Subject: small six-axis robot arm for machine loading

We supply loading cells to builders of small lathes, grinders and presses, who bolt the robot to the table beside their own machine. For the next series we need a six-axis industrial robot arm that stands on the table. It should come complete with tool changer, collision protection for the tool, and the supply lines to both. We expect to take 4,000 a year.

The arm carries 5 kg of gripper and part, on top of the changer, and reaches 704 mm from the base axis to the wrist centre. The three main axes should turn at 300°/s or more, the next two at 400°/s and the flange at 600°/s. The base axis must swing 150° each way and the wrist must bend 100° each way. Positions should repeat within ±0.03 mm. Two fitters lift the arm in, so please stay under 35 kg as delivered. The foot may be no wider than 220 mm.

It works three shifts in coolant spray, so we ask for IP67. Nothing may sink when the power is cut, and after a month unplugged the arm must still know its position. If control fails at full speed, the three main axes must be stopped mechanically.

These interfaces are fixed:
- four M10 on a 160 mm square in the table
- tool flange to ISO 9409-1-31.5-4-M5
- our cabinet, which holds the amplifiers, takes 200 V and 1.2 kW, and connects through one size 10B industrial connector

Gripper signals at 24 V and two switched air outlets at 5 bar are needed near the wrist.

We understand that you turn, mill, grind, cut gears, weld and work sheet yourselves, and that you have regular suppliers for forgings, castings, extrusions, mouldings, springs, rubber, pressed powder parts, coatings and electronics.

---

**What 704 mm and 5 kg ask of each joint**

I set the shoulder 75 mm ahead of the base axis and 330 mm above the table. The upper arm is 300 mm long, and the forearm runs 320 mm forward from a point 75 mm above the elbow. Stretched out, that gives 75 + 300 + √(320² + 75²) = 704 mm.

The worst static case is the arm held out level. I hang the 5 kg at the changer's face, 184 mm beyond the wrist centre. At the shoulder the payload asks 5 × 9.81 × 0.81 = 40 N m. Links and tool stack, which I estimate at 18 kg with a mean lever of 0.32 m, add 57 N m, so J2 needs 97 N m. J3 needs 25 + 19 = 44 N m. J4 and J5 need about 11 N m with the tool at right angles to their axes.

Repeatability picks the reducers. One arc minute of backlash at 0.7 m is already 0.2 mm, so ordinary gear stages are out. I use strain-wave units with built-in crossed roller bearings on all six axes. With 70% efficiency, the drives give:

- **J1:** 400 W, 80:1, 71 N m rated. It lifts nothing. About 7.6 kg m² at full stretch and 130 N m peak give 17 rad/s².
- **J2:** 500 W, 100:1, 1.59 × 100 × 0.7 = 111 N m. The same motor at 80:1 gives 89 N m, and a 400 W motor at 100:1 also gives 89. Both fall short of 97.
- **J3:** 300 W, 80:1, 53 N m.
- **J4:** 100 W, 51:1 behind a 25 to 39 tooth belt, 17.5 N m.
- **J5:** 80 W, 80:1, 14 N m.
- **J6:** 80 W, 50:1, 8.5 N m.

The J1 bearing also has to take tilt. The J2 brake can pass 1.9 × 100 = 190 N m into the turret, and 23 kg standing 75 mm off the axis adds 17. I therefore take the size 25 unit with the large bearing, which allows 250 N m. A crash of J2 into its stops asks far more, as the check below shows.

**Where the motors go**

The J1 motor hangs in the base under its reducer. Beside the reducer it would reach 58 + 60 + 4.5 = 122 mm to one side, past half of the 220 mm allowed. Behind it, it would take the connector's place.

For the shoulder I compare an arm hung on one cheek with an arm between two. One cheek is simpler, but then the harness must pass through the reducer or hang outside in the coolant. I choose the fork. The J2 reducer drives against the left cheek. On the right a 6817 bearing runs on a hollow stub of 81 mm bore. The motor, 80 mm over its corners, goes in through that bore, and the leads pass beside its 56 mm brake.

The same layout fails at the elbow. Reducer and motor in line measure 38 + 105 = 143 mm and the upper arm's fork is 125 mm wide, so the motor would again have to reach out through the right bearing. That bearing is 110 mm across, and the elbow's barrel only 108. So the J3 motor lies lower, in the upper arm's bridge, and drives through a toothed belt over 165 mm. J3's peak asks 84 N of belt pull. A set tension of 120 N on the shaft leaves the slack strand (120 − 84) / 2 = 18 N, so it stays tight.

J6 is the awkward one. Its natural place is in the wrist, but beside the J5 reducer the wrist body is only 43 mm wide. The right bearing and its seal take 11 mm of that, and the motor frame is 40. Both wrist motors therefore lie across the forearm. J6 gets there by a belt, a shaft on the J5 axis and a pair of mitre gears. The gears' backlash sits ahead of the reducer, which divides it by 50. In exchange J6 turns slightly whenever J5 moves, and the controller has to correct for it.

**Castings, covers and small parts**

The six links are hollow, with ribs, hubs and decks inside, and they must be stiff. I cast them in aluminium A356 in steel dies with sand cores, with walls of mostly 4 to 6 mm. Pressure die casting would fill thinner walls, but sand cores don't survive it and most of these cavities can't be drawn by slides. At 4,000 a year the steel die is well used. The shape pays with 1.5° of draft and 1 to 2.5 mm of stock on most milled faces.

The covers have no such cavities, so they are pressure die cast in A380, 2.2 mm thick, over 1 mm NBR gaskets squeezed to 0.85 mm. Stubs are turned in C45 and shafts in 42CrMo4, with ground seats. Pulleys are sintered, because teeth, bores and keyways all lie along the pressing direction. Motor plates are laser cut, with slots that give each belt 1 mm of adjustment either way. The bearings' outer rings are bonded in, since a press fit in aluminium loosens as the housing warms.

Eight M8 on a 42 mm circle hold the turret to the J2 output. At 180 N m they must carry 180 / 0.021 = 8.6 kN by friction. With about 17 kN of preload each and a friction of 0.15 they hold 20 kN. A steel ring under the heads keeps them off the aluminium.

**Stopping, holding and feeding**

Every motor has a spring-applied brake. At J2 it holds 190 N m against 97, at J3 1.3 × 80 = 104 against 44, and at J5 0.32 × 80 = 26 against 11.

The J1 buffer stands on a cast steel post whose neck bends, and I estimate that it absorbs about 140 J in 18 mm. It is met 76 mm off the axis, so a drive that still pushes at 130 N m adds 130 × 0.018 / 0.076 = 31 J. At 350°/s the stretched arm alone would carry ½ × 7.6 × 6.1² ≈ 140 J, and the post would fall short by the drive's 31 J. I therefore hold J1 to 300°/s. The arm then carries ½ × 7.6 × 5.24² = 104 J, which makes 135 J with the drive's push. The rotor and wave generator, which I put at 0.0001 kg m² together, bring ½ × 0.0001 × 419² = 9 J more, and a load 50 mm beyond the changer another ½ × 5 × (0.938² − 0.888²) × 5.24² = 6 J. That is 150 J, so the post still falls short by about 10 J. Two polyamide pads stop the forward lean of J2. I estimate that they take 120 J as they crush by 3.7 mm, 38 mm off the axis. The stretched arm has at least 5 × 0.81² + 18 × 0.32² = 5.1 kg m² about the shoulder, which is 85 J at J2's 330°/s, and a pushing drive adds 180 × 0.0037 / 0.038 = 18 J. Its rotor and wave generator add ½ × 0.0001 × 576² = 17 J and the farther load ½ × 5 × (0.86² − 0.81²) × 5.76² = 7 J. That is at least 127 J, so the pads fall short too. The buffers for J3 and for J2 backwards only withstand the drive's peak torque.

The harness enters through the base connector and makes a rolling loop round the J1 reducer. It then passes the J2 and J3 stubs and the hollow J4 reducer. J4's 190° of twist spreads over about 310 mm of loose cores. No lead inside crosses J5. The forearm carries a tool socket and two solenoid valves. Lines for the changer and the collision sensor run outside, in a conduit from the table to the forearm.

**Building it up**

The J1 drive drops into the base from above, followed by stop post, harness tray and turret. The upper arm goes between the cheeks, and the J2 motor then goes in through the stub. Elbow, forearm and a bench-built wrist follow. The harness is one tested piece, drawn in with its plugs on before the covers close. The belts of J3 to J6 and their motors come out from behind covers, but at J4 the harness must first be drawn back out of the hollow shaft.

**Check against the brief**

- Payload 5 kg: met on rated torque with the load's centre up to about 50 mm beyond the changer. Farther out, J5 passes its 14 N m and the load must be lighter.
- Reach 704 mm: met.
- Speeds: met on motor speed, at 300, 330, 400, 450, 450 and 720°/s. J5 and J6 then run their motors at 6,000 rpm. Moving both at once can ask 75 rpm more of J6, so the controller trims it. J1 is held to 300°/s by its stop, and J2 to 330 by its reducer: a greased size 25 is often limited to 5,600 rpm, and 350°/s would ask 5,833, while 330 asks 5,500. The motors give their rated torque at about 3,000 rpm (500 W / 1.59 N m = 314 rad/s), so full speed under full load is to be tested.
- Base swing: missed as delivered. With the conduit on it is ±120°; only the bare arm does ±170°. The stop lies beyond 170°, so the controller alone guards the conduit. J4 and J6 also drop to ±90° then. For 150° the conduit must rise from the table farther back, clear of the lowered arm, and needs a longer free bight, which takes more room behind the base; its length has to be tried out, right up to the stop.
- Wrist bend: met at 100° on the joint itself; whether the loop of the outer lines is long enough for both ends has to be tried out. The bare arm does ±120°, but near that end, with J6 at 90°, the collision sensor's plug can meet the forearm, so the controller must bar that corner.
- Repeatability: to be tested.
- Mass: the specification carries 28.6 kg with tool stack and conduit, and my sum over the pieces gives 30.2 kg. Both meet 35 kg.
- Foot width: met, 190 mm.
- IP67: to be tested. I have liquid gasket put under the stubs, the fittings and the flanges that have no O-ring.
- Three shifts: not shown. The life of reducers, bearings and belts has to be worked out from the cell's load cycles, and the harness needs a bending and twisting test.
- No sinking: met with drives intact. On J3 to J6 the brake sits ahead of a belt, so a broken belt would release the axis. That hazard stays open: either these axes get brakes behind the belts, on the reducers' input shafts, or the buyer must confirm that his cell keeps people out from under the arm. I have no answer yet. The manual must set when these belts are checked and renewed, and keep people from under an unpropped arm.
- Position when unplugged: met. AA cells of 2,000 mAh at 0.1 mA last 20,000 h.
- Mechanical stops at full speed: missed for all three axes. J1 brings up to 150 J against about 140 and J2 forwards at least 127 against 120, while the buffers for J3 and for J2 backwards hardly yield. All need stops that yield far enough to take the motion's energy and the drive's push; their size and the load on the castings and bearings have to be worked out. To take 120 J in 3.7 mm, the J2 pads press with 32 kN on average. At 38 mm that tilts the turret with 1,230 N m, against the 250 that the J1 bearing allows. J1 and J2 forwards are then to be tested with their drives pushing on. After such a crash the stops are renewed, and the turret and the J1 bearing are inspected.
- Supply: 200 V met. The motors add up to 1,460 W, so the 1.2 kW limit is to be tested on real cycles.
- Table holes, flange and connector: met, with four 11 mm holes for M10 on a 160 mm square, four M5 on a 31.5 mm circle, and one size 10B.
- Signals and air: met on the forearm, 204 and 171 mm behind the wrist axis. The socket has six inputs and two outputs at 24 V, and the two valves, fed at 5 bar, have an outlet each.

The thick places of turret, upper arm and forearm may hold shrinkage voids, so I have the first castings X-rayed.

The model that follows still lacks the changes to stops and conduit, and the arm isn't released without them, nor while the hazard of a broken belt is open.

design.py (build123d, millimetres) builds the pieces and their assembly, and ends with product, the parts list, where each made piece names the folder of its shop programs. Its other words: bodies: what moves as one, the first standing still; joins: how the copies of a body hold; joints: a tree, each at 0 in the pose drawn; couples: gears, screws, belts and cables; cables: drawn only; order: each copy with the way it comes from, and how far; show: about six seconds of the product at work; stands: false if it is held, hung or bolted down; mounted: what a wall, door or bench holds; yearly: how many are made in a year; spec: the ratings, loads, sizes and flows of such a product; drives: what moves each axis; tools: tool points with their payload; unit: two parts of one bought reducer or screw. Part 1 of 5:

FILE: design.py
"""Six-axis industrial robot arm of the 5 kg class, with its tool changer and conduit."""
import math
from collections import defaultdict, namedtuple
from functools import cache

from build123d import *


# ---------------------------------------------------------------- sizes

# Axes. In each link's own frame x points forward, y to the robot's left and z up.
SHOULDER_X, SHOULDER_Z, ARM_LENGTH, ELBOW_RISE, FOREARM_LENGTH, WRIST_LENGTH = 75, 330, 300, 75, 320, 80
POSE = {"J1": 0, "J2": -9, "J3": 13, "J4": 0, "J5": 86, "J6": 0}
RANGE = {"J1": (-170, 170), "J2": (-60, 140), "J3": (-168, 71), "J4": (-190, 190), "J5": (-120, 120), "J6": (-360, 360)}

# Fits and threads
PLAY, GRIP, LEAD, EDGE_BREAK = 0.04, 0.012, 0.5, 0.4  # off the diameter of a pilot; the press of a key or pin; lead-in chamfer; chamfer on a cut edge that a hand meets
BOND, FLOAT = 0.025, 0.4  # on a seat, for its retaining compound; between a support bearing and its stub's shoulder
PITCH = {3: 0.5, 4: 0.7, 5: 0.8, 6: 1, 8: 1.25, 16: 1.5}
CLEAR = {3: 3.4, 4: 4.5, 5: 5.5, 6: 6.6, 8: 9, 10: 11}
HEAD = {3: (5.5, 2.5), 4: (7, 3), 5: (8.5, 4), 6: (10, 5), 8: (13, 6), 10: (16, 8)}  # ISO 4762: head, key
Key = namedtuple("Key", "width length sunk screw washer thick")
KEY = {8: Key(2, 6, 1.2, 3, 12, 1), 11: Key(4, 8, 2.5, 4, 16, 1.5), 14: Key(5, 10, 3, 5, 19, 2)}  # DIN 6885 keys by shaft, with its end screw and washer
END_GAP = 0.5  # a shaft ends so far inside its hub, so that the end screw clamps

# Castings and covers. An outline is drawn round a list of circles (x, y, radius), counter-clockwise.
BLEND = 4  # where two forms of a casting meet
DRAFT, STOCK, WALL, RIM = 1.5, 1.5, 4.5, 5
COVER_DRAFT, COVER_WALL, COVER_STOCK, COVER_SEAT = 3, 2.2, 0.5, 4
GASKET, GASKET_GAP = 1, 0.85  # free and squeezed
SCREW_EDGE = {3: 4.8, 4: 5.5}  # from a cover's edge to its screws

# Servo motors: z = 0 is the flange, the shaft points to +z, and the brake holds so many N m
Motor = namedtuple("Motor", "watts holds frame stator brake encoder pilot circle screw flange collar shoulder shaft end grams")
MOTOR_500 = Motor(500, 1.9, 60, 64, 33, 26, 50, 70, 4, 7, 20, 18, 14, 30, (900, 395, 340, 70))
MOTOR_400 = Motor(400, 1.3, 60, 55, 33, 26, 50, 70, 4, 7, 20, 18, 14, 30, (760, 330, 340, 70))
MOTOR_300 = Motor(300, 1.3, 60, 46, 33, 26, 50, 70, 4, 7, 14, 14, 11, 25, (620, 260, 340, 70))
MOTOR_100 = Motor(100, 0.32, 40, 47, 27, 18, 30, 46, 3, 5, 10.5, 10, 8, 18, (290, 110, 170, 35))
MOTOR_80 = Motor(80, 0.32, 40, 38, 26, 17, 30, 46, 3, 5, 10.5, 10, 8, 18, (230, 90, 160, 35))
MOTOR_PILOT_HEIGHT, SOCKET_Z, SOCKET_HEIGHT, SOCKET_BLOCK = 2.5, -14, 6, (24, 10)
# Power and signals have a plug each, slim enough to pass the J2 stub beside the motor, and the tube in J4
Plug = namedtuple("Plug", "name wide thick at")
POWER_PLUG, SIGNAL_PLUG, PLUG_LENGTH = Plug("Power plug", 8.5, 7, 6.5), Plug("Signal plug", 10, 5, -6), 9

# Strain-wave units with a cup: z = 0 is the input face, the output points to +z
Reducer = namedtuple("Reducer", "size flange thick body length circle holes screw output out_circle out_holes out_screw centre pilot gear cup cam shaft grams")
REDUCER_25 = Reducer(25, 107, 10, 86, 46, 96, 10, 5, 58, 42, 8, 8, 20, 80, 63, 27, (4, 16.5), 14, (520, 400, 60, 10, 130))
REDUCER_20 = Reducer(20, 93, 10, 72, 38, 82, 8, 5, 45, 32, 8, 6, 12, 56, 51, 22, (4, 15), 11, (320, 210, 35, 6, 75))
REDUCER_17 = Reducer(17, 76, 14, 52, 22, 61, 8, 4, 38, 30, 6, 3, 22, 48, 43, 12, (-2, 8), 8, (250, 95, 8, 2, 50))  # flat type
# The J1 unit has the large bearing, which allows 250 N m of tilt; the arm's weight and the brake of J2 ask 207
REDUCER_J1 = REDUCER_25._replace(flange=116, body=100, length=52, circle=108, holes=12, screw=4, output=78, grams=(900, 750, 110, 14, 130))
RECESS = 3  # depth of a reducer's pilot recess
CLAMP_RING = {25: (22, 56, 3), 20: (20, 44, 2)}  # bore, outside and thickness of the steel ring under an output's screws
PIN_LENGTH, PIN_SUNK = 32, 8  # the pins that centre the links on the outputs
# The hollow unit of J4, from its flange
HOLLOW_FLANGE, HOLLOW_THICK, HOLLOW_CIRCLE, HOLLOW_COVER, HOLLOW_BACK = 84, 15, 75, 62, 12.5
HOLLOW_OUTPUT, HOLLOW_LENGTH, HOLLOW_OUT_CIRCLE, HOLLOW_SHAFT, HOLLOW_BORE, HOLLOW_GREASE = 65, 30, 44, 25, 19, ((26.5, 0),)
# The flat unit of J5, from the wrist body
FLAT_RING, FLAT_THICK, FLAT_CIRCLE, FLAT_PILOT, FLAT_LENGTH, FLAT_INNER, FLAT_IN_CIRCLE, FLAT_IN_PILOT = 86, 14, 77, 64, 16, 62, 54, 46
FLAT_SEAL, FLAT_O_RING = (FLAT_INNER, 69, 3), (66, 1.5)
GEAR_17 = REDUCER_17.gear  # pitch diameter of both

# Belt drives, HTD 3M
Pulley = namedtuple("Pulley", "teeth width bore hub hub_length flange")
PULLEY_J3, PULLEY_SMALL, PULLEY_J4 = Pulley(40, 10, 11, 15.8, 0.5, 42), Pulley(25, 7, 8, 10.5, 0.5, 27), Pulley(39, 7, HOLLOW_SHAFT, 35, 6, 42)
BELT_PITCH, BELT_BACK, PITCH_LINE, PULLEY_FLANGE = 3, 1.3, 0.38, 1
HUB_DRAFT, HUB_GAP = 8, 0.5  # of a keyed pulley's hub; it ends so far from each side of the key
GROOVE_R, GROOVE_DEPTH, GROOVE_FLANK, TOOTH_TIP_R = 0.95, 1.28, 12, 0.25  # for the belt tooth H3M of ISO 13050, radius 0.87 and 1.2 high
J3_CENTRES, J4_CENTRES, WRIST_CENTRES = 165, 52.1, 112.5  # belts of 450, 201 and 300
J4_MOTOR_ANGLE, J4_MOTOR_X, J4_POST, J4_POSTS = 15, 11.5, 11, ((-25, 29), (40, 20), (42, -15))  # the posts of its plate, seen from the rear
WRIST_MOTOR_Y, WRIST_MOTOR_Z = 30, 21
WRIST_MOTOR_X = FOREARM_LENGTH - math.sqrt(WRIST_CENTRES ** 2 - WRIST_MOTOR_Z ** 2)
J3_PLATE, J3_PLATE_SCREWS, J3_PLATE_THICK, WRIST_PLATE_SCREWS, MOTOR_PLATE_THICK, TENSION = (90, 60), (78, 40), 4, (70, 18), 3, 2
MITRE_TEETH, MITRE_FACE, MITRE_FRONT, MITRE_BACK, MITRE_SCREW, MITRE_HUB = 20, 4, 8, 20, 16, 16  # module 1; lengths from the apex

# Bearings and lip seals (bore, outside, width)
BEARING = {"6817": (85, 110, 13), "6808": (40, 52, 7), "6807": (35, 47, 7), "6001": (12, 28, 8), "6901": (12, 24, 6), "608": (8, 22, 7), "698": (8, 19, 6), "688": (8, 16, 5)}
JOURNAL, SMALL_JOURNAL, COLLAR = 0.01, 8.005, 10.5  # a journal's oversize (k5); the journal (k5) and shoulder of an 8 mm bearing
SEAL = {"J1": (150, 162, 7), "J2": (90, 110, 8), "J3": (42, 52, 4), "J4": (65, 85, 6), "J5": (37, 47, 4),
        "Motor": (20, 30, 7), "Input": (15, 26, 7), "J5 input": (10, 17, 3), "Cross shaft": (10, 19, 5)}
Stub = namedtuple("Stub", "bearing seal bore flange thick circle holes first_hole")
STUB_J2, STUB_J3 = Stub("6817", "J2", 81, 104, 3, 98, 8, 22.5), Stub("6808", "J3", 34, 64, 3, 55, 6, 30)  # the J2 motor, 80 over its corners, passes its stub
STUB_J5 = Stub("6807", "J5", BEARING["698"][1] + BOND, 58, 2, 50, 4, 0)  # one screw stands between the strands of the J6 belt
ADAPTER_THICK, ADAPTER_SPIGOT, ADAPTER_PILOT = 11, 3, 86

# The harness: its bundles (wide, high), their clips, and the liners of the J3 and J2 stubs
LEAD_D, LEAD_PITCH, EARTH_CORE_D = 5, 5.3, 1.8
TRUNK, SLEEVE, BAND, CORD, CLIP_WALL, CLIP_WIDTH, CLIP_FOOT, SADDLE_REACH = (15.6, 15.6), (18, 18), (26.2, 5), (12.5, 12.5), 1, 8, 2, 16
TRUNK_AT, TRUNK_TURN, TURRET_CLIP, ARM_CLIP_Z, ELBOW_CLIP, FOREARM_CLIP_X = (-66, -25), -48, (-20, -94, 258), 185, (29, 2.5), 136
TIE, LINER_BORE, LINER_FLANGE, LINER_THICK = (SLEEVE[0] + 2 * CLIP_WALL, SLEEVE[0] + 4 * CLIP_WALL, 4.8), 30, 42, 2
J2_LINER_BORE, J2_LINER_FLANGE, J2_LINER_PLAY, J2_LINER_BARB, J2_LINER_NOSE, J2_LINER_MOUTH, J2_LINER_SLIT, J2_LINER_ROOT = (78, 77.2), 90, 0.2, 0.5, 2.5, 1.2, 6, 0.9
J2_STRAP_Y, J2_RETURN, J4_STRAP_Z, J4_STRAP_ANGLE = -83, 240, -61, 90  # the straps that hold the leads on the brakes of J2 and J4
# The rolling loop of J1, and the tray that it runs on: a floor round the reducer, and a shelf over the stop
LOOP_R, LOOP_LOW, LOOP_HIGH, LOOP_BEND_AT, LOOP_END, LOOP_END_TURN = 60.5, 160, 217, 85, (-6, 221), 45
TRAY_BORE, TRAY_D, TRAY_WALL, TRAY_LEG, TRAY_LEG_R, TRAY_LEGS = 102, 140, 2.5, 10.4, 64.3, (-20, 54, 128)
SHELF_START, SHELF_TURN, SHELF_EDGE, SHELF_RIM, TRAY_NOTCH = 44, -94, 8, 3, (68.5, 12, 181, 200)  # the notch: its circle, its radius, and from where to where
SHELF_LEAN, SHELF_WINDOW, SHELF_WINDOW_CORNER = 3.5, 64, 3  # the mould shuts on the wall under the shelf, which leans so much; the reducer stands in its window

# End stops of J1 to J3: bolts with a urethane sleeve, met one to two degrees beyond each range
STOP_THREAD, STOP_SHANK, STOP_D, STOP_HEIGHT, STOP_MARGIN = 8, 12, 13, 8, 1
# The J1 buffer stands on a post of soft steel. Its neck bends at 8 kN, and takes 140 J in 18 mm; an overrun at 300 degrees/s brings up to 150 with the drive pushing on, so it still falls short
POST_FOOT, POST_FOOT_LENGTH, POST_FOOT_HEIGHT, POST_CIRCLE, POST_SCREW_ANGLES = (118, 141), 82, 12, 130, (19, 31)
POST_ROOT, POST_NECK, POST_NECK_Y, POST_NECK_Z, POST_STOCK = 28, 15, (-51.5, -68.5), (149, 157, 186), 0.5
J1_STOP_Y, J1_STOP_Z, POST_TOP = -71.5, 197, 204

# Base
FOOT, FOOT_HEIGHT, FOOT_CORNER, FOOT_HOLES, FOOT_SEAT = 190, 14, 15, 160, 12
ANCHOR_SEAT = 22  # for a washer ISO 7089, M10
BASE_R, BASE_TOP, BASE_REAR, BASE_REAR_HALF = 84, 164, -112, 62
J1_INPUT_Z, BASE_SPIGOT, BASE_OPENING, WEAR_RING = 134, 8.5, 142, (148, SEAL["J1"][0], 8)
DECK_Z = J1_INPUT_Z - ADAPTER_THICK
BOTTOM_PLATE, BOTTOM_THICK, BOTTOM_CIRCLE, BOTTOM_OPENING, BOTTOM_RECESS = 156, 2.5, 145, 124, 5
BOTTOM_O_RING, BOTTOM_GROOVE = (130, 2.5), (3.3, 1.9)  # the plate seats on metal, and squeezes the ring by 24%
PANEL, PANEL_THICK, PANEL_Z, PANEL_WINDOW = (108, 124), 3, 86, (88, 100)
SOCKET_AT, SOCKET_CUT, SOCKET_SCREWS = (0, 26), (65, 35), (83, 32)  # bulkhead housing of size 10B, on four M4
BATTERY_AT, BATTERY_BOX, BATTERY_SCREWS, AIR_AT, EARTH_AT = (-11, -25), (38, 36, 54), 48, (30, -15), (30, -38)
BOARD, BOARD_CORNER, BOARD_HOLES, BOARD_POST, BOARD_PLUG_X, BOARD_PLUG_PITCH = (46, 40, 1.6), 2, (30, 28), 5, 18, 2.5

# Turret
SKIRT_R, SKIRT_Z, SKIRT_TOP, TURRET_DECK = 86, 165, 246, 256
TURRET_GAP, TURRET_HALF, TURRET_HALF_LOW, TURRET_JOINT, TURRET_COVER_HEIGHT, TURRET_EDGE = 73.5, 118, 108, 98, 17, 7
TURRET_SIDE = ((SHOULDER_X, SHOULDER_Z, 64), (-20, 243, 45), (-50, 196, 14), (55, 194, 12))
TURRET_SLOPE_X, TURRET_SLOPE, SLOPE_BLEND = 54, 56, 25
CAP, CAP_THICK, CAP_CIRCLE, CAP_TURN, CAP_SEAT = 88, 4, 77, 12, 2.4
WELL, HUB_THICK, WELL_LID_Z, J2_STUB_Y = 60, 12, 257, -81
DECK_THICK, WELL_COLLAR, WELL_FILLET = 7, 42.5, 6
TURRET_EARTH_AT, TURRET_EARTH_Y = (-2, 260), -87  # the earth boss in the right cheek, which ends short of the harness's bight
DECK_RIB, DECK_RIB_Z, DECK_GUSSET, DECK_RIBS = 7, 231, 49, (0, 42, 90, 135, 180, 270, 318)  # from the well to the walls, over the harness
STOP_RIB, STOP_RIB_Y, STOP_WEB_Z, STOP_LUG_R = 8.5, 73, 207, 76  # the rib that meets the J1 stop, the web that backs it, and the lugs that those of J2 meet
# Under the barrel: the neck meets them as the arm leans forward. In an overrun they crush by 3.7 and take 120 J before the castings meet
PAD_D, PAD_HEIGHT, PAD_THREAD, PAD_STUD, PAD_RECESS, PAD_POINTS = 16, 12, 5, 7, 21, ((-43, 38), (43, 38))

# Upper arm
BARREL_R, BARREL_HALF, NECK_DEPTH, NECK_HALF, NECK_CORNER = 60, 72, 57, 63, 12
ARM_GAP, ARM_LEFT, ARM_RIGHT, ARM_COVER_HEIGHT, ARM_TOP_R = 62.5, 93, -78, 15, 51
ARM_SIDE = ((0, ARM_LENGTH, ARM_TOP_R), (10 - NECK_DEPTH, 104, 10), (0, 128, 50), (NECK_DEPTH - 10, 104, 10))
BRIDGE_TOP, SCOOP_R, SCOOP_Z, SCOOP_TILT = 175, 110, 104, 11
BRIDGE_RELIEF_X, BRIDGE_RELIEF = -28, 22  # the bridge's rear edge slopes away under the elbow's lid
J2_STOP, J2_STOP_Y, J2_STOP_BOSS = (-6, 71), 71.5, 30
J2_OUTPUT_Y, J3_INPUT_Y, CHEEK_WALL, NECK_BEAM = 72.5, 62, 70, (16, 50)
J3_HOUSING, J3_HOUSING_THICK, J3_HOUSING_CIRCLE, J3_HOUSING_BOSS, J3_SPACER = 72, 3.5, 64, 36, (12, 15, 1.5)

# Elbow housing
ELBOW_R, ELBOW_HALF, ELBOW_EDGE, NOSE_X, NOSE_HALF, NOSE_HEIGHT, NOSE_CORNER = 54, 61, 4, 78, 56, 102, 14
ELBOW_SIDE = ((0, 0, ELBOW_R), (33, 119, 9), (-79, 119, 9), (-71, 8, 17))
LID_X, LID_Z, LID_SLOPE, LID, LID_HEIGHT = -26, 87, 34, (120, 144), 9
STOP_X, STOP_Z = 51, 45
ELBOW_WEB, J4_FLANGE_X = 8, 52

# Forearm
FOREARM_START, FOREARM_JOINT, FOREARM_HALF, TIP_R, CROTCH_X = 79.5, 41, 55, 41.5, 254
FOREARM_SIDE = ((FOREARM_LENGTH, 0, TIP_R), (225, 11, 40), (FOREARM_START + 9, 42, 9), (FOREARM_START + 9, -42, 9), (225, -11, 40))
FORK_LEFT, FORK_RIGHT = 27, -33.5
SWING_GAP, SWING_PAST = 2.5, 3  # between the cast faces of wrist and fork, and so many degrees beyond the range of J5
FOREARM_WEB_X, FOREARM_ROOF, J5_HOUSING_Y, J5_HOUSING_THICK, J5_STUB_Y, CABLE_WAY = 90, 45, 35, 2.5, -38, 18.5
TOOL_SOCKET_X, VALVE_X, VALVE, VALVE_SCREWS, VALVE_PORTS, FOREARM_PAD = 116, 149, (30, 40, 24), 20, 26, 49.5
PORT_D, PORT_HEIGHT, PORT_O_RING, ACCESS_HOLE = 10, 5, (7.5, 1.5), 8
PORT_RING_Z, PORT_LEAD, PORT_LEAD_ANGLE = 2.9, 1.8, 15  # the rings are squeezed by 0.3, and go in over a lead-in of ISO 3601-2

# Wrist and flange (ISO 9409-1-31.5-4-M5)
DRUM_R, DRUM_R_RIGHT, DRUM_LEFT, DRUM_RIGHT, LIP_D, LIP_START, LIP_END = 43, 34, 11, -32, 74, 43.5, 50
CHAMBER, CHAMBER_FLOOR, PILOT_RING, PINION_BEARING_X = 54, -14, 4, 23
GREASE_PLUGS = ((0, -6), (36, -16))
GREASE_SPOT, GREASE_SPOT_Z = 7, 27.5  # the second plug stands on the neck's slope, so its drill starts on a spot face
GREASE_WAY, GREASE_WAY_Y = 5, GREASE_PLUGS[1][1]  # from the chamber to the J6 reducer, under the second plug
FLANGE_D, FLANGE_CIRCLE, FLANGE_RECESS, FLANGE_DEPTH, FLANGE_SPIGOT, FLANGE_DOWEL = 40, 31.5, 20, 6, 2, 5
FLANGE_THICK = WRIST_LENGTH - LIP_END - REDUCER_17.length
FLANGE_SCREW_SPREAD, FLANGE_SCREW_SUNK, FLANGE_PIN_ANGLE = 15, 3.5, 22  # its own screws and clocking pin
# Pilots centre flange, adapter and sensor. Diamond pins clock them, and are relieved toward the pilot so that both go in at once
DiamondPin = namedtuple("DiamondPin", "d shank head land")
FLANGE_PIN, TOOL_PIN, DIAMOND_PLAY = DiamondPin(3, 6, 3.5, 0.8), DiamondPin(FLANGE_DOWEL, 7.5, 5, 1.2), 0.02

# Tool stack, from the flange, and the conduit
TOOL_ADAPTER, TOOL_ADAPTER_THICK, SENSOR_D, SENSOR_START, SENSOR_END, CHANGER_D, CHANGER_END, CHANGER_CIRCLE = 53, 13, 94, 20, 71, 87, 104, 70
CLAMP_X, CLAMP_SCREWS, CLAMP_R, CLAMP_LENGTH, BRACKET, BRACKET_THICK = 301, (30, 61), 27, 50, (54, 72), 3
CLAMP_KNOBS, CLAMP_KNOB, CLAMP_HINGE = 14, 6, -23
CONDUIT_D, CONDUIT_ROOT, CONDUIT_BORE, CONDUIT_PITCH, RISER_AT = 43, 38, 35, 11, (-254, 56)
BIGHT_BACK, BIGHT_TOP, BIGHT_FRONT = (-465, -135, 30), (-370, -135, 205), (-95, -18, 180)  # the conduit's free bight of 1.08 m stands behind the elbow
LOOP_CREST, LOOP_RETURN = (128, 80, -36), (104, 48, -12)  # the service loop of its lines, from the flange

# Zero marks: a pair of engraved strips across each joint, whose ticks are in line at 0. The tool flange has its tick cut in, since its rim centres the tool.
Mark = namedtuple("Mark", "r length lean", defaults=(0,))
MARK_WIDTH, MARK_THICK, MARK_TICK, SHOULDER_MARK_Y, FORK_MARK_Y, J4_MARK_Y = 5, 0.3, 0.4, 78, 31, -20
MARKS = {"Base": Mark(BASE_R, 32), "Skirt": Mark(SKIRT_R, 32), "Shoulder": Mark(TURRET_SIDE[0][2] - SHOULDER_MARK_Y * math.tan(math.radians(DRAFT)), 32, DRAFT), "Barrel": Mark(BARREL_R, 32),
         "Arm": Mark(ARM_TOP_R, 22), "Flat": Mark(0, 22), "Fork": Mark(TIP_R - FORK_MARK_Y * math.tan(math.radians(DRAFT)), 22, DRAFT), "Lip": Mark(LIP_D / 2, 22),
         "Ring": Mark((REDUCER_17.body - PLAY) / 2, 10)}


# ---------------------------------------------------------------- sketches and planes

def polar(r, angle):
    return r * math.cos(math.radians(angle)), r * math.sin(math.radians(angle))


def ring(d, count, start=0.0):
    """Points on a bolt circle."""
    return tuple(polar(d / 2, start + 360 * k / count) for k in range(count))


def corners(width, height):
    return tuple((sx * width / 2, sy * height / 2) for sx, sy in ((1, 1), (-1, 1), (-1, -1), (1, -1)))


def oblong(width, height, r, x=0.0, y=0.0):
    """The circles of a rounded rectangle."""
    return tuple((x + u, y + v, r) for u, v in corners(width - 2 * r, height - 2 * r))


def rise(run, angle):
    return run * math.tan(math.radians(angle))


def contour(circles, inset=0.0):
    """Centre, radius, first and last angle of each arc of the outline round the circles."""
    angles = [math.degrees(math.atan2(b[1] - a[1], b[0] - a[0]) - math.acos((a[2] - b[2]) / math.dist(a[:2], b[:2]))) for a, b in zip(circles, (*circles[1:], circles[0]))]
    return [(x, y, r - inset, angles[k - 1], angles[k - 1] + (angles[k] - angles[k - 1]) % 360) for k, (x, y, r) in enumerate(circles)]


def outline(circles, inset=0.0):
    """The sketch that is drawn round the circles."""
    with BuildSketch() as sketch:
        if len(circles) == 1:
            with Locations(circles[0][:2]):
                Circle(circles[0][2] - inset)
        else:
            arcs = [[Vector(x, y) + polar(r, a) for a in (first, (first + last) / 2, last)] for x, y, r, first, last in contour(circles, inset)]
            with BuildLine():
                for before, arc in zip((arcs[-1], *arcs), arcs):
                    Line(before[2], arc[0])
                    ThreePointArc(*arc)
            make_face()
    return sketch.sketch


def disc(d, x=0.0, y=0.0):
    return outline(((x, y, d / 2),))


def polygon(points, radius=0.0):
    """A closed sketch through the points, its corners rounded by radius."""
    if sum(a[0] * b[1] - a[1] * b[0] for a, b in zip(points, (*points[1:], points[0]))) < 0:
        points = points[::-1]
    with BuildSketch() as sketch:
        Polygon(*points, align=None)
        if radius:
            fillet(sketch.vertices(), radius)
    return sketch.sketch


def section(points):
    """Half the section of a round piece, from (diameter, z), to revolve about Z."""
    return Plane.XZ * polygon([(d / 2, z) for d, z in points])


def top(z, x=0.0, y=0.0):
    return Plane((x, y, z), (1, 0, 0), (0, 0, 1))


def under(z, x=0.0, y=0.0):
    return Plane((x, y, z), (1, 0, 0), (0, 0, -1))


def left(y, x=0.0, z=0.0):
    return Plane((x, y, z), (1, 0, 0), (0, 1, 0))


def right(y, x=0.0, z=0.0):
    return Plane((x, y, z), (1, 0, 0), (0, -1, 0))


def front(x, y=0.0, z=0.0):
    return Plane((x, y, z), (0, 1, 0), (1, 0, 0))


def rear(x, y=0.0, z=0.0):
    return Plane((x, y, z), (0, -1, 0), (-1, 0, 0))


def slab(sketch, y0, y1, edge=0.0):
    """A side outline (x, z) drawn across from y0 to y1, with rounded edges at both ends."""
    with BuildPart() as part:
        extrude(right(y1) * sketch, y1 - y0)
        if edge:
            ends = part.faces().sort_by(Axis.Y)
            fillet(ends[0].edges() + ends[-1].edges(), edge)
    return part.part


def drafted(sketch, to_left, to_right):
    """A side outline drawn out both ways from the parting plane y = 0, with draft."""
    with BuildPart() as part:
        extrude(right(0) * sketch, to_left, taper=DRAFT)
        mirror(about=Plane.XZ, mode=Mode.REPLACE)
        extrude(right(0) * sketch, to_right, taper=DRAFT)
    return part.part


def slot(length, width, x=0.0, y=0.0, angle=0.0):
    u, v = polar((length - width) / 2, angle)
    return (x + u, y + v, width / 2), (x - u, y - v, width / 2)


def barrelled(width, height, radius):
    """A rounded rectangle whose top and bottom lean away from x = 0 by the draft."""
    half, high = width / 2, height / 2
    edge = high - rise(half, DRAFT)
    return polygon([(half, edge), (0, high), (-half, edge), (-half, -edge), (0, -high), (half, -edge)], radius)


def shrunk(circles, inset):
    return tuple((x, y, r - inset) for x, y, r in circles)


def moved(points, x=0.0, y=0.0):
    return tuple((u + x, v + y) for u, v in points)


def flipped(items):
    """Points or circles of a side outline, as the plane that faces left sees them."""
    return tuple((item[0], -item[1], *item[2:]) for item in reversed(items))


def on_rim(circles, inset, places):
    """Points along an outline: 0 to 1 runs over the first arc, 1 to 2 over the straight after it, and so on."""
    arcs, points = contour(circles, inset), []
    for place in places:
        k, part = int(place) // 2, place % 1
        (x, y, r, first, last), (u, v, s, start, _) = arcs[k], arcs[(k + 1) % len(arcs)]
        if int(place) % 2:
            point = (Vector(x, y) + polar(r, last)) * (1 - part) + (Vector(u, v) + polar(s, start)) * part
        else:
            point = Vector(x, y) + polar(r, first + part * (last - first))
        points.append((round(point.X, 1), round(point.Y, 1)))
    return tuple(points)


def discs(d, points):
    with BuildSketch() as sketch:
        with Locations(*points):
            Circle(d / 2)
    return sketch.sketch


def tube(bore, outside, z0, z1):
    """The section of a plain ring."""
    return section([(bore, z0), (outside, z0), (outside, z1), (bore, z1)])


# ---------------------------------------------------------------- machined features
# Each lies on a plane whose normal points at the spindle. machine() takes them out of the piece; the programs are written from the same lists.

CENTRE, SIDE_MILL = ((0, 0),), 20
Facing = namedtuple("Facing", "name plane circles stock")
Pocket = namedtuple("Pocket", "name plane circles depth stock")
Seat = namedtuple("Seat", "name plane d depth cored fit stock island points lead_in", defaults=(0, False, None, 0, CENTRE, True))
Spigot = namedtuple("Spigot", "name plane d outside depth")
Groove = namedtuple("Groove", "name plane d width depth")  # for an O-ring; d is its inner wall
Tick = namedtuple("Tick", "name plane length depth")  # a vee, engraved along the plane's x axis
Holes = namedtuple("Holes", "name plane points d depth reamed", defaults=(False,))
Tapped = namedtuple("Tapped", "name plane points d depth through", defaults=(False,))
SpotFace = namedtuple("SpotFace", "name plane points d depth")
BackFace = namedtuple("BackFace", "name plane d through depth")  # it looks away from the spindle, and is reached through a bore
Flank = namedtuple("Flank", "name plane length depth stock")  # an upright face along the plane's x axis, open toward its +y
BackCone = namedtuple("BackCone", "name plane points d length angle")  # a lead-in at the far mouth of holes; that mouth lies on the plane
Mouth = namedtuple("Mouth", "name plane d")  # a chamfer on the near mouth of a hole
EdgeBreak = namedtuple("EdgeBreak", "name plane")  # a chamfer all round the face that lies on the plane
Bevel = namedtuple("Bevel", "name plane length")  # a chamfer on an edge along the plane's x axis, open toward its +y


def tap_drill(cut):
    """Diameter and depth of the hole under a thread."""
    return round(cut.d - PITCH[cut.d], 2), cut.depth + (0 if cut.through else 2 * PITCH[cut.d])


def cutter(cut):
    """What one feature takes away, on its own plane."""
    with BuildPart() as part:
        match cut:
            case Facing():
                extrude(outline(cut.circles, -3), cut.stock + 1)
            case Pocket():
                extrude(outline(cut.circles), -cut.depth)
            case Flank():
                extrude(outline(slot(cut.length + SIDE_MILL, SIDE_MILL, 0, SIDE_MILL / 2)), -cut.depth)
            case Seat():
                mouth = [(cut.d, -LEAD), (cut.d + 2 * LEAD, 0)] if cut.fit and cut.lead_in else [(cut.d, 0)]
                revolve(section([(cut.island, -cut.depth), (cut.d, -cut.depth), *mouth, (cut.island, 0)]))
            case Spigot():
                revolve(section([(cut.d, -cut.depth), (cut.outside, -cut.depth), (cut.outside, 0), (cut.d - 2 * LEAD, 0), (cut.d, -LEAD)]))
            case Groove():
                revolve(tube(cut.d, cut.d + 2 * cut.width, -cut.depth, 0))
            case Tick():
                extrude(front(0) * polygon([(0, -cut.depth), (cut.depth, 0), (-cut.depth, 0)]), cut.length / 2, both=True)
            case Bevel():
                extrude(front(0) * polygon([(-EDGE_BREAK - 1, 1), (1, -EDGE_BREAK - 1), (1, 1)]), cut.length / 2, both=True)
            case Mouth():
                revolve(section([(0, 0), (cut.d + 2 * LEAD, 0), (cut.d - 2 * LEAD, -2 * LEAD), (0, -2 * LEAD)]))
            case BackCone():
                extrude(disc(cut.d + 2 * rise(cut.length, cut.angle)), 2 * cut.length, taper=cut.angle)
            case Holes() | SpotFace() | BackFace():
                extrude(disc(cut.d), -cut.depth)
            case Tapped(through=True):
                extrude(disc(cut.d), -cut.depth)
            case Tapped():
                d, depth = tap_drill(cut)
                revolve(section([(0, 0), (cut.d, 0), (cut.d, -cut.depth), (d, -cut.depth), (d, -depth), (0, -depth - rise(d / 2, 20))]))
    return part.part


def face_on(part, plane):
    return part.faces().filter_by(plane).filter_by(lambda face: abs(plane.to_local_coords(face.center()).Z) < 0.001).sort_by(SortBy.AREA)[-1]


def machine(cuts):
    """Takes the features out of the piece that is being built."""
    for cut in cuts:
        tool = cutter(cut)
        add([cut.plane.location * Pos(*point) * tool for point in getattr(cut, "points", CENTRE)], mode=Mode.SUBTRACT)


# ---------------------------------------------------------------- covers and their gaskets

Cover = namedtuple("Cover", "circles height edge screw screws mouths")


def cover(circles, height, edge, screw, places):
    return Cover(circles, height, edge, screw, on_rim(circles, SCREW_EDGE[screw], places), on_rim(circles, -9, places))


TURRET_COVER = cover(shrunk(TURRET_SIDE, rise(TURRET_JOINT, DRAFT)), TURRET_COVER_HEIGHT, TURRET_EDGE, 4, (0.3, 0.85, 1.2, 2.3, 4.5, 6.5, 7.5))
ARM_COVER = cover(ARM_SIDE, ARM_COVER_HEIGHT, 6, 4, (0, 0.5, 1, 1.54, 2.3, 4.5, 6.7, 7.46))
ELBOW_LID = cover(oblong(*LID, 9), LID_HEIGHT, 4, 4, (0.5, 2.5, 3.5, 4.5, 6.5, 7.5))
FOREARM_COVER = cover(shrunk(FOREARM_SIDE, rise(FOREARM_JOINT, DRAFT)), FOREARM_HALF - FOREARM_JOINT - GASKET_GAP, 5, 3, (0.18, 0.5, 0.82, 1.65, 3.32, 4.5, 6.5, 7.68, 9.35))
CAP_SCREWS = ring(CAP_CIRCLE, 4, CAP_TURN)
CLAMP_POINTS = moved(corners(*CLAMP_SCREWS), CLAMP_X)


def screw_bays(spec, grow):
    """Outlines of the bays in a cover's edge that the screw heads sit in."""
    r = HEAD[spec.screw][0] / 2 + 0.8 + grow
    return [outline(((*screw, r), (*mouth, r + 1))) for screw, mouth in zip(spec.screws, spec.mouths)]


def cover_body(spec, wall):
    """A cover's crown, or with wall the room under it."""
    with BuildPart() as part:
        extrude(top(-COVER_STOCK) * outline(spec.circles, wall), spec.height + COVER_STOCK - wall, taper=COVER_DRAFT)
        if spec is FOREARM_COVER:  # it runs out thin toward the tip
            with BuildSketch(right(0, FOREARM_LENGTH + 2, spec.height - wall)):
                with BuildLine():
                    TangentArc((0, 0), (50, -7), tangent=(1, 0))
                    Polyline((50, -7), (50, 5), (0, 5), (0, 0))
                make_face()
            extrude(amount=70, both=True, mode=Mode.SUBTRACT)
        crown = [edge for face in part.faces() if face.normal_at().Z > 0.9 for edge in face.edges()]
        fillet([edge for edge in crown if crown.count(edge) == 1], spec.edge - wall)
    return part.part


@cache
def cover_skin(spec):
    with BuildPart() as part:
        add(cover_body(spec, 0))
        for bay in screw_bays(spec, 0):
            extrude(top(COVER_SEAT) * bay, spec.height, taper=-COVER_DRAFT, mode=Mode.SUBTRACT)
    return part.part


@cache
def cover_room(spec):
    with BuildPart() as part:
        add(cover_body(spec, COVER_WALL))
        for bay in screw_bays(spec, COVER_WALL - 0.4):
            extrude(top(-1) * bay, spec.height + 1, taper=-COVER_DRAFT, mode=Mode.SUBTRACT)
        if spec is FOREARM_COVER:  # bosses for a user's bracket, tied to the wall
            for x, y in CLAMP_POINTS:
                extrude(top(4) * outline(slot(22, 8, x, y + math.copysign(7, y), 90)), spec.height, taper=-COVER_DRAFT, mode=Mode.SUBTRACT)
    return part.part


def cover_cuts(spec):
    cuts = [Facing("gasket face", under(0), flipped(spec.circles), COVER_STOCK), Holes("screw holes", under(0), flipped(spec.screws), CLEAR[spec.screw], COVER_SEAT)]
    return cuts + [Tapped("bracket threads", under(4), CLAMP_POINTS, 4, spec.height - 4, True)] * (spec is FOREARM_COVER)


def die_cast_cover(spec):
    with BuildPart() as part:
        add(cover_skin(spec))
        add(cover_room(spec), mode=Mode.SUBTRACT)
        machine(cover_cuts(spec))
    return part.part


def make_turret_cover():
    return die_cast_cover(TURRET_COVER)


def make_arm_cover():
    return die_cast_cover(ARM_COVER)


def make_elbow_lid():
    return die_cast_cover(ELBOW_LID)


def make_forearm_cover():
    return die_cast_cover(FOREARM_COVER)


def cap_skin():
    with BuildPart() as part:
        extrude(top(-COVER_STOCK) * disc(CAP), CAP_THICK + COVER_STOCK, taper=COVER_DRAFT)
        fillet(part.edges().sort_by(Axis.Z)[-1], 1)
        for point in CAP_SCREWS:
            extrude(top(CAP_THICK) * disc(6.8, *point), CAP_SEAT - CAP_THICK, taper=6, mode=Mode.SUBTRACT)
    return part.part


def cap_room():
    with BuildPart() as part:
        extrude(top(-COVER_STOCK) * disc(WELL + 6), CAP_THICK + COVER_STOCK - COVER_WALL, taper=45)
    return part.part


CAP_CUTS = [Facing("gasket face", under(0), ((0, 0, CAP / 2),), COVER_STOCK), Holes("screw holes", under(0), flipped(CAP_SCREWS), CLEAR[3], CAP_SEAT)]


def make_round_cap():
    with BuildPart() as part:
        add(cap_skin())
        add(cap_room(), mode=Mode.SUBTRACT)
        machine(CAP_CUTS)
    return part.part


def cover_gasket(spec):
    with BuildPart() as part:
        extrude(outline(spec.circles), GASKET)
        extrude(outline(spec.circles, RIM), GASKET, mode=Mode.SUBTRACT)
        extrude(discs(2 * SCREW_EDGE[spec.screw] + 0.6, spec.screws), GASKET)
        extrude(outline(spec.circles), GASKET, mode=Mode.INTERSECT)
        extrude(discs(spec.screw + 0.2, spec.screws), GASKET, mode=Mode.SUBTRACT)
    return part.part


def plate(circles, thick, openings=(), cuts=()):
    """A flat piece: an outline, the openings cut through it, and what is drilled afterwards."""
    with BuildPart() as part:
        extrude(outline(circles), thick)
        for opening in openings:
            extrude(outline(opening), thick, mode=Mode.SUBTRACT)
        machine(cuts)
    return part.part


def rounds(d, points=CENTRE):
    return [((x, y, d / 2),) for x, y in points]


BOTTOM_SCREWS = ring(BOTTOM_CIRCLE, 8, 22.5)
PANEL_SCREWS = on_rim(oblong(*PANEL, 6), 6, (0, 2, 3.5, 4, 6, 7.5))


def make_turret_gasket():
    return cover_gasket(TURRET_COVER)


def make_arm_gasket():
    return cover_gasket(ARM_COVER)


def make_elbow_gasket():
    return cover_gasket(ELBOW_LID)


def make_forearm_gasket():
    return cover_gasket(FOREARM_COVER)


def make_cap_gasket():
    return plate(rounds(CAP)[0], GASKET, rounds(WELL + 6) + rounds(CLEAR[3], CAP_SCREWS))


def make_panel_gasket():
    return plate(oblong(*PANEL, 6), GASKET, [oblong(*PANEL_WINDOW, 6)] + rounds(CLEAR[4], PANEL_SCREWS))


# ---------------------------------------------------------------- base

def casting(skin, room, cuts):
    with BuildPart() as part:
        add(skin)
        add(room, mode=Mode.SUBTRACT)
        for cut in cuts:
            if isinstance(cut, EdgeBreak):
                chamfer(face_on(part.part, cut.plane).outer_wire().edges(), EDGE_BREAK)
            else:
                machine([cut])
    return part.part


def flange_holes(r):
    return ring(r.circle, r.holes, 180 / r.holes)


def output_holes(r):
    if r is REDUCER_17:  # three pairs, between the flange's tool threads
        return tuple(polar(r.out_circle / 2, a + way * FLANGE_SCREW_SPREAD) for a in (90, 180, 270) for way in (-1, 1))
    return ring(r.out_circle, r.out_holes)


def stub_holes(stub):
    return ring(stub.circle, stub.holes, stub.first_hole)


def support_depth(stub):
    """Of the seat that takes a support bearing and its seal."""
    return BEARING[stub.bearing][2] + SEAL[stub.seal][2]


def clip_reach(bundle):
    """From the middle of a P-clip's loop to its screw."""
    return bundle[0] / 2 + CLIP_WALL + 5


TRUNK_SCREW, = moved([TRUNK_AT], *polar(SADDLE_REACH, TRUNK_TURN))
TRAY_SCREWS = tuple(polar(TRAY_LEG_R, angle) for angle in TRAY_LEGS)
POST_SCREWS = tuple(polar(POST_CIRCLE / 2, way * angle - 90) for way in (-1, 1) for angle in POST_SCREW_ANGLES)


def base_plan(rear_x):
    return (0, 0, BASE_R), (rear_x + 9, BASE_REAR_HALF - 9, 9), (rear_x + 9, 9 - BASE_REAR_HALF, 9)


def post_plan(inner, outer, length=POST_FOOT_LENGTH):
    """The part of a ring round J1 that lies under the stop post."""
    with BuildSketch() as sketch:
        Circle(outer / 2)
        Circle(inner / 2, mode=Mode.SUBTRACT)
        Rectangle(length, outer, align=(Align.CENTER, Align.MAX), mode=Mode.INTERSECT)
    return sketch.sketch


@cache
def base_skin():
    lean = rise(FOOT / 2, DRAFT)
    with BuildPart() as part:
        extrude(top(-STOCK) * barrelled(FOOT, FOOT + 2 * lean, FOOT_CORNER).rotate(Axis.Z, 90), 2 * FOOT_HEIGHT)
        roof = [(-FOOT, -STOCK), (FOOT, -STOCK), (FOOT, FOOT_HEIGHT - lean - 1), (0, FOOT_HEIGHT + lean - 1), (-FOOT, FOOT_HEIGHT - lean - 1)]
        extrude(front(0) * polygon(roof), FOOT, both=True, mode=Mode.INTERSECT)
        extrude(top(-STOCK) * outline(base_plan(BASE_REAR - STOCK)), BASE_TOP + 2 * STOCK)
        fillet([edge for edge in part.edges(Select.NEW) if edge.center().Z > 0], BLEND - 1)
        extrude(top(BASE_TOP) * disc(WEAR_RING[0] + 2 * STOCK), BASE_SPIGOT)
    return part.part


@cache
def base_room():
    floor = BOTTOM_RECESS + 7
    with BuildPart() as part:
        extrude(top(floor) * outline(base_plan(BASE_REAR + 3), WALL), BASE_TOP - WALL - floor)
        fillet(part.edges().filter_by(Plane.XY), 3)
        extrude(top(DECK_Z - 10) * outline(oblong(150, 200, 5, 30)), 7, mode=Mode.SUBTRACT)  # deck, open at the rear for the harness
        extrude(top(DECK_Z - 11) * disc(REDUCER_J1.flange), 11 + STOCK, mode=Mode.SUBTRACT)
        extrude(top(DECK_Z - 8) * outline(slot(26, 10, TRUNK_SCREW[0] + 8, TRUNK_SCREW[1])), 8 + STOCK, mode=Mode.SUBTRACT)  # lug for the harness clamp
        extrude(top(DECK_Z - 20) * disc(ADAPTER_PILOT - 2 * STOCK), 30)
        extrude(top(-STOCK) * disc(BOTTOM_OPENING), 20)
        extrude(top(BASE_TOP - 10) * disc(BASE_OPENING), 10 + BASE_SPIGOT)
        extrude(top(BASE_TOP - WALL) * disc(BASE_OPENING + 6), 4, taper=45)  # no edge where the harness comes up
        extrude(top(DECK_Z - 11) * post_plan(REDUCER_J1.circle, 2 * BASE_R, POST_FOOT_LENGTH + 8), 10, mode=Mode.SUBTRACT)  # the stop post's pad, tied to the wall
        extrude(top(DECK_Z - 1) * post_plan(REDUCER_J1.circle, POST_FOOT[1] - 3), 1 + STOCK, mode=Mode.SUBTRACT)
        extrude(top(DECK_Z - 10) * discs(TRAY_LEG, TRAY_SCREWS), 10 + STOCK, mode=Mode.SUBTRACT)
        extrude(top(floor - 1) * discs(16, BOTTOM_SCREWS), 7, mode=Mode.SUBTRACT)  # these threads lie outside the O-ring, and are blind
        extrude(rear(BASE_REAR - STOCK, 0, PANEL_Z) * outline(oblong(*PANEL_WINDOW, 6)), -15)
    return part.part


BASE_CUTS = [
    Facing("mounting face", under(0), oblong(FOOT + 22, FOOT, 9, -9), STOCK),
    Seat("bottom plate recess", under(0), BOTTOM_PLATE + 1, BOTTOM_RECESS, BOTTOM_OPENING),
    Groove("O-ring groove", under(BOTTOM_RECESS), BOTTOM_O_RING[0], *BOTTOM_GROOVE),
    Tapped("bottom plate threads", under(BOTTOM_RECESS), BOTTOM_SCREWS, 4, 8.6),
    Holes("anchor holes", under(0), corners(FOOT_HOLES, FOOT_HOLES), CLEAR[10], FOOT_HEIGHT),
    Spigot("wear ring seat", top(BASE_TOP + BASE_SPIGOT), WEAR_RING[0] - 2 * PLAY, 2 * BASE_R + 20, BASE_SPIGOT),
    Pocket("top of the rear box", top(BASE_TOP + 3), oblong(50, 176, 12, -101), 3, STOCK),
    Pocket("left shoulder", top(BASE_TOP + 3), ((-66, 66, 15),), 3, STOCK),
    Pocket("right shoulder", top(BASE_TOP + 3), ((-66, -66, 15),), 3, STOCK),
    Seat("deck", top(DECK_Z + STOCK), REDUCER_J1.flange + 1, STOCK, ADAPTER_PILOT - 2 * STOCK),
    Seat("J1 adapter pilot", top(DECK_Z), ADAPTER_PILOT, 12, ADAPTER_PILOT - 2 * STOCK, True),
    Tapped("J1 reducer threads", top(DECK_Z), flange_holes(REDUCER_J1), REDUCER_J1.screw, 11, True),
    SpotFace("anchor seats", top(FOOT_SEAT + 3), corners(FOOT_HOLES, FOOT_HOLES), ANCHOR_SEAT, 3),
    Pocket("stop post seat", top(DECK_Z + STOCK), tuple((*polar(POST_FOOT[1] / 2 - 10.8, angle), 10.5) for angle in range(-130, -49, 16)), STOCK, STOCK),
    Tapped("stop post threads", top(DECK_Z), POST_SCREWS, 6, 11, True),
    SpotFace("tray seats", top(DECK_Z + STOCK), TRAY_SCREWS, 12, STOCK),
    Tapped("tray threads", top(DECK_Z), TRAY_SCREWS, 3, 10, True),
    Facing("connector face", rear(BASE_REAR, 0, BASE_TOP / 2), oblong(2 * BASE_REAR_HALF, BASE_TOP + 2, 3), STOCK),
    Tapped("connector plate threads", rear(BASE_REAR, 0, PANEL_Z), PANEL_SCREWS, 4, 8, True),
    Tapped("harness clamp thread", top(DECK_Z + STOCK), (TRUNK_SCREW,), 4, 8 + STOCK, True),
    EdgeBreak("top", top(BASE_TOP)),
    EdgeBreak("foot", under(0))]


def make_base():
    return casting(base_skin(), base_room(), BASE_CUTS)


@cache
def post_skin():
    sole, shoulder, (inner, outer), (low, waist, high) = DECK_Z - POST_STOCK, DECK_Z + POST_FOOT_HEIGHT, POST_NECK_Y, POST_NECK_Z
    half = [(POST_FOOT_LENGTH, sole - 5), (POST_FOOT_LENGTH, shoulder), (POST_ROOT / 2, shoulder), (POST_ROOT / 2, low), (POST_NECK / 2, waist + 3), (POST_NECK / 2, POST_TOP)]
    back = -POST_FOOT[0] / 2 - 0.2
    side = [(back, sole), (back, low), (inner, waist), (inner, POST_TOP), (J1_STOP_Y, POST_TOP), (J1_STOP_Y, high + 3), (outer, high), (outer, sole)]
    with BuildPart() as part:
        extrude(top(sole) * post_plan(*POST_FOOT), shoulder - sole)
        extrude(front(0) * polygon(side), POST_ROOT / 2 + 2, both=True)  # the neck stands close to the reducer, which backs it
        extrude(right(0) * polygon([*half, *((-x, z) for x, z in half[::-1])], 1.5), BASE_R, mode=Mode.INTERSECT)
    return part.part


J1_STOP = right(J1_STOP_Y, 0, J1_STOP_Z)
POST_CUTS = [
    Facing("sole", under(DECK_Z), oblong(POST_FOOT_LENGTH, 30, 3, 0, POST_FOOT[1] / 2 - 15), POST_STOCK),
    Holes("screw holes", under(DECK_Z), flipped(POST_SCREWS), CLEAR[6], POST_FOOT_HEIGHT),
    Tapped("stop thread", J1_STOP, CENTRE, STOP_THREAD, POST_NECK_Y[0] - J1_STOP_Y, True)]


def make_stop_post():
    with BuildPart() as part:
        add(post_skin())
        machine(POST_CUTS)
    return part.part


TRAY_FLOOR, TRAY_SHELF = LOOP_LOW - SLEEVE[0] / 2, LOOP_HIGH - SLEEVE[0] / 2


def hood(start, height, edge):
    """A step over the J1 stop, with draft and a round edge for the harness to climb."""
    low = TRAY_FLOOR - TRAY_WALL
    with BuildPart() as part:
        with BuildSketch(right(0).rotated((0, 0, SHELF_TURN))) as sketch:
            Polygon((start - rise(height - low, SHELF_LEAN), low), (TRAY_D, low), (TRAY_D, height), (start, height), align=None)
            fillet(sketch.vertices().group_by(Axis.Y)[-1].sort_by(Axis.X)[0], edge)
        extrude(amount=TRAY_D, both=True)
    return part.part

def tray_room():
    """The window for the reducer, square through the wall, and what lies under the tray's shelf."""
    half = [(SHELF_WINDOW / 2 - rise(z - TRAY_FLOOR, SHELF_LEAN), z) for z in (DECK_Z, J1_OUTPUT_Z + 1)]
    with BuildPart() as part:
        add(hood(SHELF_START, TRAY_SHELF, SHELF_EDGE))
        extrude(front(0).rotated((0, 0, SHELF_TURN)) * polygon([*half, *((-x, z) for x, z in half[::-1])], SHELF_WINDOW_CORNER), TRAY_BORE / 2, mode=Mode.INTERSECT)
        add(hood(SHELF_START + TRAY_WALL, TRAY_SHELF - TRAY_WALL, SHELF_EDGE - TRAY_WALL))
    return part.part


def make_harness_tray():
    """Its floor carries the lower run of the J1 loop, and its shelf carries the upper run over the stop"""
    low, high, (circle, r, *angles) = TRAY_FLOOR - TRAY_WALL, TRAY_SHELF + SHELF_RIM, TRAY_NOTCH
    with BuildPart() as part:
        add(hood(SHELF_START + SHELF_EDGE + 2, high, SHELF_RIM - 0.5))  # rim
        extrude(top(TRAY_SHELF) * disc(TRAY_D - 2 * TRAY_WALL - 2), SHELF_RIM, taper=-15, mode=Mode.SUBTRACT)
        add(hood(SHELF_START, TRAY_SHELF, SHELF_EDGE))
        extrude(top(low) * disc(TRAY_D + 2), TRAY_WALL)
        extrude(top(low) * disc(TRAY_D), high - low, taper=0.6, mode=Mode.INTERSECT)
        add(tray_room(), mode=Mode.SUBTRACT)
        extrude(top(low) * disc(TRAY_BORE), TRAY_WALL, mode=Mode.SUBTRACT)
        extrude(top(low) * polygon(corners(TRAY_BORE, SHELF_WINDOW)).moved(Pos(TRAY_BORE / 2, 0)).rotate(Axis.Z, SHELF_TURN), TRAY_WALL, mode=Mode.SUBTRACT)
        extrude(top(low - 1) * outline([(*polar(circle, angle), r) for angle in angles]), TRAY_WALL + 2, mode=Mode.SUBTRACT)
        for point in TRAY_SCREWS:  # hollow legs, with the screws at the bottom
            extrude(top(DECK_Z) * disc(TRAY_LEG, *point), low - DECK_Z, taper=-0.6)
            extrude(top(DECK_Z + TRAY_WALL) * disc(HEAD[3][0] + 0.7, *point), TRAY_FLOOR - DECK_Z, taper=-0.6, mode=Mode.SUBTRACT)
        extrude(top(DECK_Z) * discs(CLEAR[3], TRAY_SCREWS), TRAY_WALL, mode=Mode.SUBTRACT)
    return part.part


# ---------------------------------------------------------------- turret

J1_OUTPUT_Z = J1_INPUT_Z + REDUCER_J1.length
SHOULDER = (SHOULDER_X, SHOULDER_Z)
TURRET_CLIP_SCREW = (TURRET_CLIP[0] - clip_reach(TRUNK), TURRET_CLIP[2])
LOOP_END_SCREW, = moved([(-LOOP_R, LOOP_END[1])], *polar(SADDLE_REACH, LOOP_END_TURN))
CAP_FLOOR = TURRET_HALF - CAP_THICK - GASKET_GAP
PAD_SEAT = Plane(Pos(SHOULDER_X, 0, SHOULDER_Z) * Rot(0, RANGE["J2"][1] + STOP_MARGIN, 0) * rear(NECK_DEPTH + PAD_HEIGHT).location)


def turret_slot(inset=0.0, deck=0.0):
    """Side view of the room between the turret's cheeks: a deck, and a slope that clears the arm as it leans forward and blends into the skirt."""
    x, z = TURRET_SLOPE_X - inset / polar(1, TURRET_SLOPE)[1] + rise(deck, 90 - TURRET_SLOPE), TURRET_DECK - deck
    foot = (SKIRT_R + 0.2, z - rise(SKIRT_R + 0.2 - x, TURRET_SLOPE))
    with BuildSketch() as sketch:
        Polygon((-150, z), (x, z), foot, (foot[0], DECK_Z), (x + 130, DECK_Z), (x + 130, 450), (-150, 450), align=None)
        fillet(sketch.vertices().sort_by_distance(foot)[1:], 12 - inset)
        fillet(sketch.vertices().sort_by_distance(foot)[0], SLOPE_BLEND)
    return sketch.sketch


def turret_flank(inset=0.0):
    """Front view: the left cheek stands upright round the cap, and curves in toward the skirt."""
    y, knee = TURRET_HALF - inset, SHOULDER_Z - CAP / 2 - 4
    with BuildSketch() as sketch:
        with BuildLine():
            Polyline((y, knee), (y, 420), (-130, 420), (-130, 180), (TURRET_HALF_LOW - inset, 180))
            TangentArc((y, knee), (TURRET_HALF_LOW - inset, 180), tangent=(0, -1))
        make_face()
    return front(0) * sketch.sketch


def turret_body(inset):
    with BuildPart() as part:
        add(drafted(outline(TURRET_SIDE, inset), TURRET_HALF + 5, TURRET_JOINT + STOCK))
        extrude(turret_flank(inset), 200, both=True, mode=Mode.INTERSECT)
        fillet([e for e in part.edges() if e.bounding_box().min.Y > TURRET_JOINT], TURRET_EDGE - inset)
    return part.part


def turret_skirt(inset):
    with BuildPart() as part:
        extrude(top(SKIRT_Z - STOCK) * disc(2 * (SKIRT_R - inset)), SKIRT_TOP - inset - SKIRT_Z + STOCK)
        fillet(part.edges().sort_by(Axis.Z)[-1], 12 - inset)
    return part.part


def stop_lug():
    """A ramp behind both cheeks, whose end faces the J2 buffers squarely as the arm leans back"""
    grow = rise(TURRET_GAP, DRAFT)
    face, tail, r = STOP_D / 2 - grow, 50, STOP_LUG_R + grow
    ramp = polygon([(BARREL_R, face), (r, face), (r, tail), (BARREL_R, tail)], 3)
    return drafted(Pos(*SHOULDER) * ramp.rotate(Axis.Z, math.degrees(math.atan2(*J2_STOP[::-1])) - RANGE["J2"][0] + STOP_MARGIN), TURRET_GAP + 10, TURRET_GAP + 10)


@cache
def turret_skin():
    with BuildPart() as part:
        add(turret_body(0))
        add(turret_skirt(0), rotation=(0, 0, 180))
        fillet(part.edges(Select.NEW), BLEND)
        add(stop_lug())
        add(slab(turret_slot(), -TURRET_GAP, TURRET_GAP, 4), mode=Mode.SUBTRACT)
        extrude(PAD_SEAT * discs(PAD_RECESS + 1, PAD_POINTS), -18)
        extrude(PAD_SEAT * discs(PAD_RECESS, PAD_POINTS), PAD_HEIGHT + 2, mode=Mode.SUBTRACT)
        extrude(top(TURRET_DECK - 1) * disc(CAP + 1), WELL_LID_Z + STOCK - TURRET_DECK + 1)
        extrude(right(TURRET_GAP, *SHOULDER) * disc(REDUCER_25.output - 1), TURRET_GAP - J2_OUTPUT_Y + 1)
        extrude(right(TURRET_HALF, *SHOULDER) * disc(WELL + 2), TURRET_HALF - J2_OUTPUT_Y - HUB_THICK - STOCK, taper=2, mode=Mode.SUBTRACT)
    return part.part


def well_section():
    """The well flares into a collar, which runs into the deck with a fillet."""
    r, roof = WELL / 2 + RIM, TURRET_DECK - DECK_THICK
    with BuildSketch() as sketch:
        Polygon((0, J1_OUTPUT_Z - STOCK), (r, J1_OUTPUT_Z - STOCK), (r, J1_OUTPUT_Z + HUB_THICK), (WELL_COLLAR, roof - 1), (WELL_COLLAR + 14, roof + 1), (0, roof + 1), align=None)
        fillet(sketch.vertices().filter_by(lambda v: abs(v.X - WELL_COLLAR) < 0.001), WELL_FILLET)
    return Plane.XZ * sketch.sketch


def deck_rib(length):
    """It runs from the well's wall along x, and sweeps down the well in a gusset."""
    foot, knee = WELL / 2 + RIM - 1, (DECK_GUSSET, DECK_RIB_Z)
    with BuildPart() as part:
        with BuildSketch(right(0)) as sketch:
            Polygon((foot, J1_OUTPUT_Z + HUB_THICK), knee, (length, DECK_RIB_Z), (length, TURRET_DECK - 1), (foot, TURRET_DECK - 1), align=None)
            fillet(sketch.vertices().sort_by_distance(knee)[0], 2 * WELL_FILLET)
        extrude(amount=DECK_RIB / 2, both=True)
    return part.part
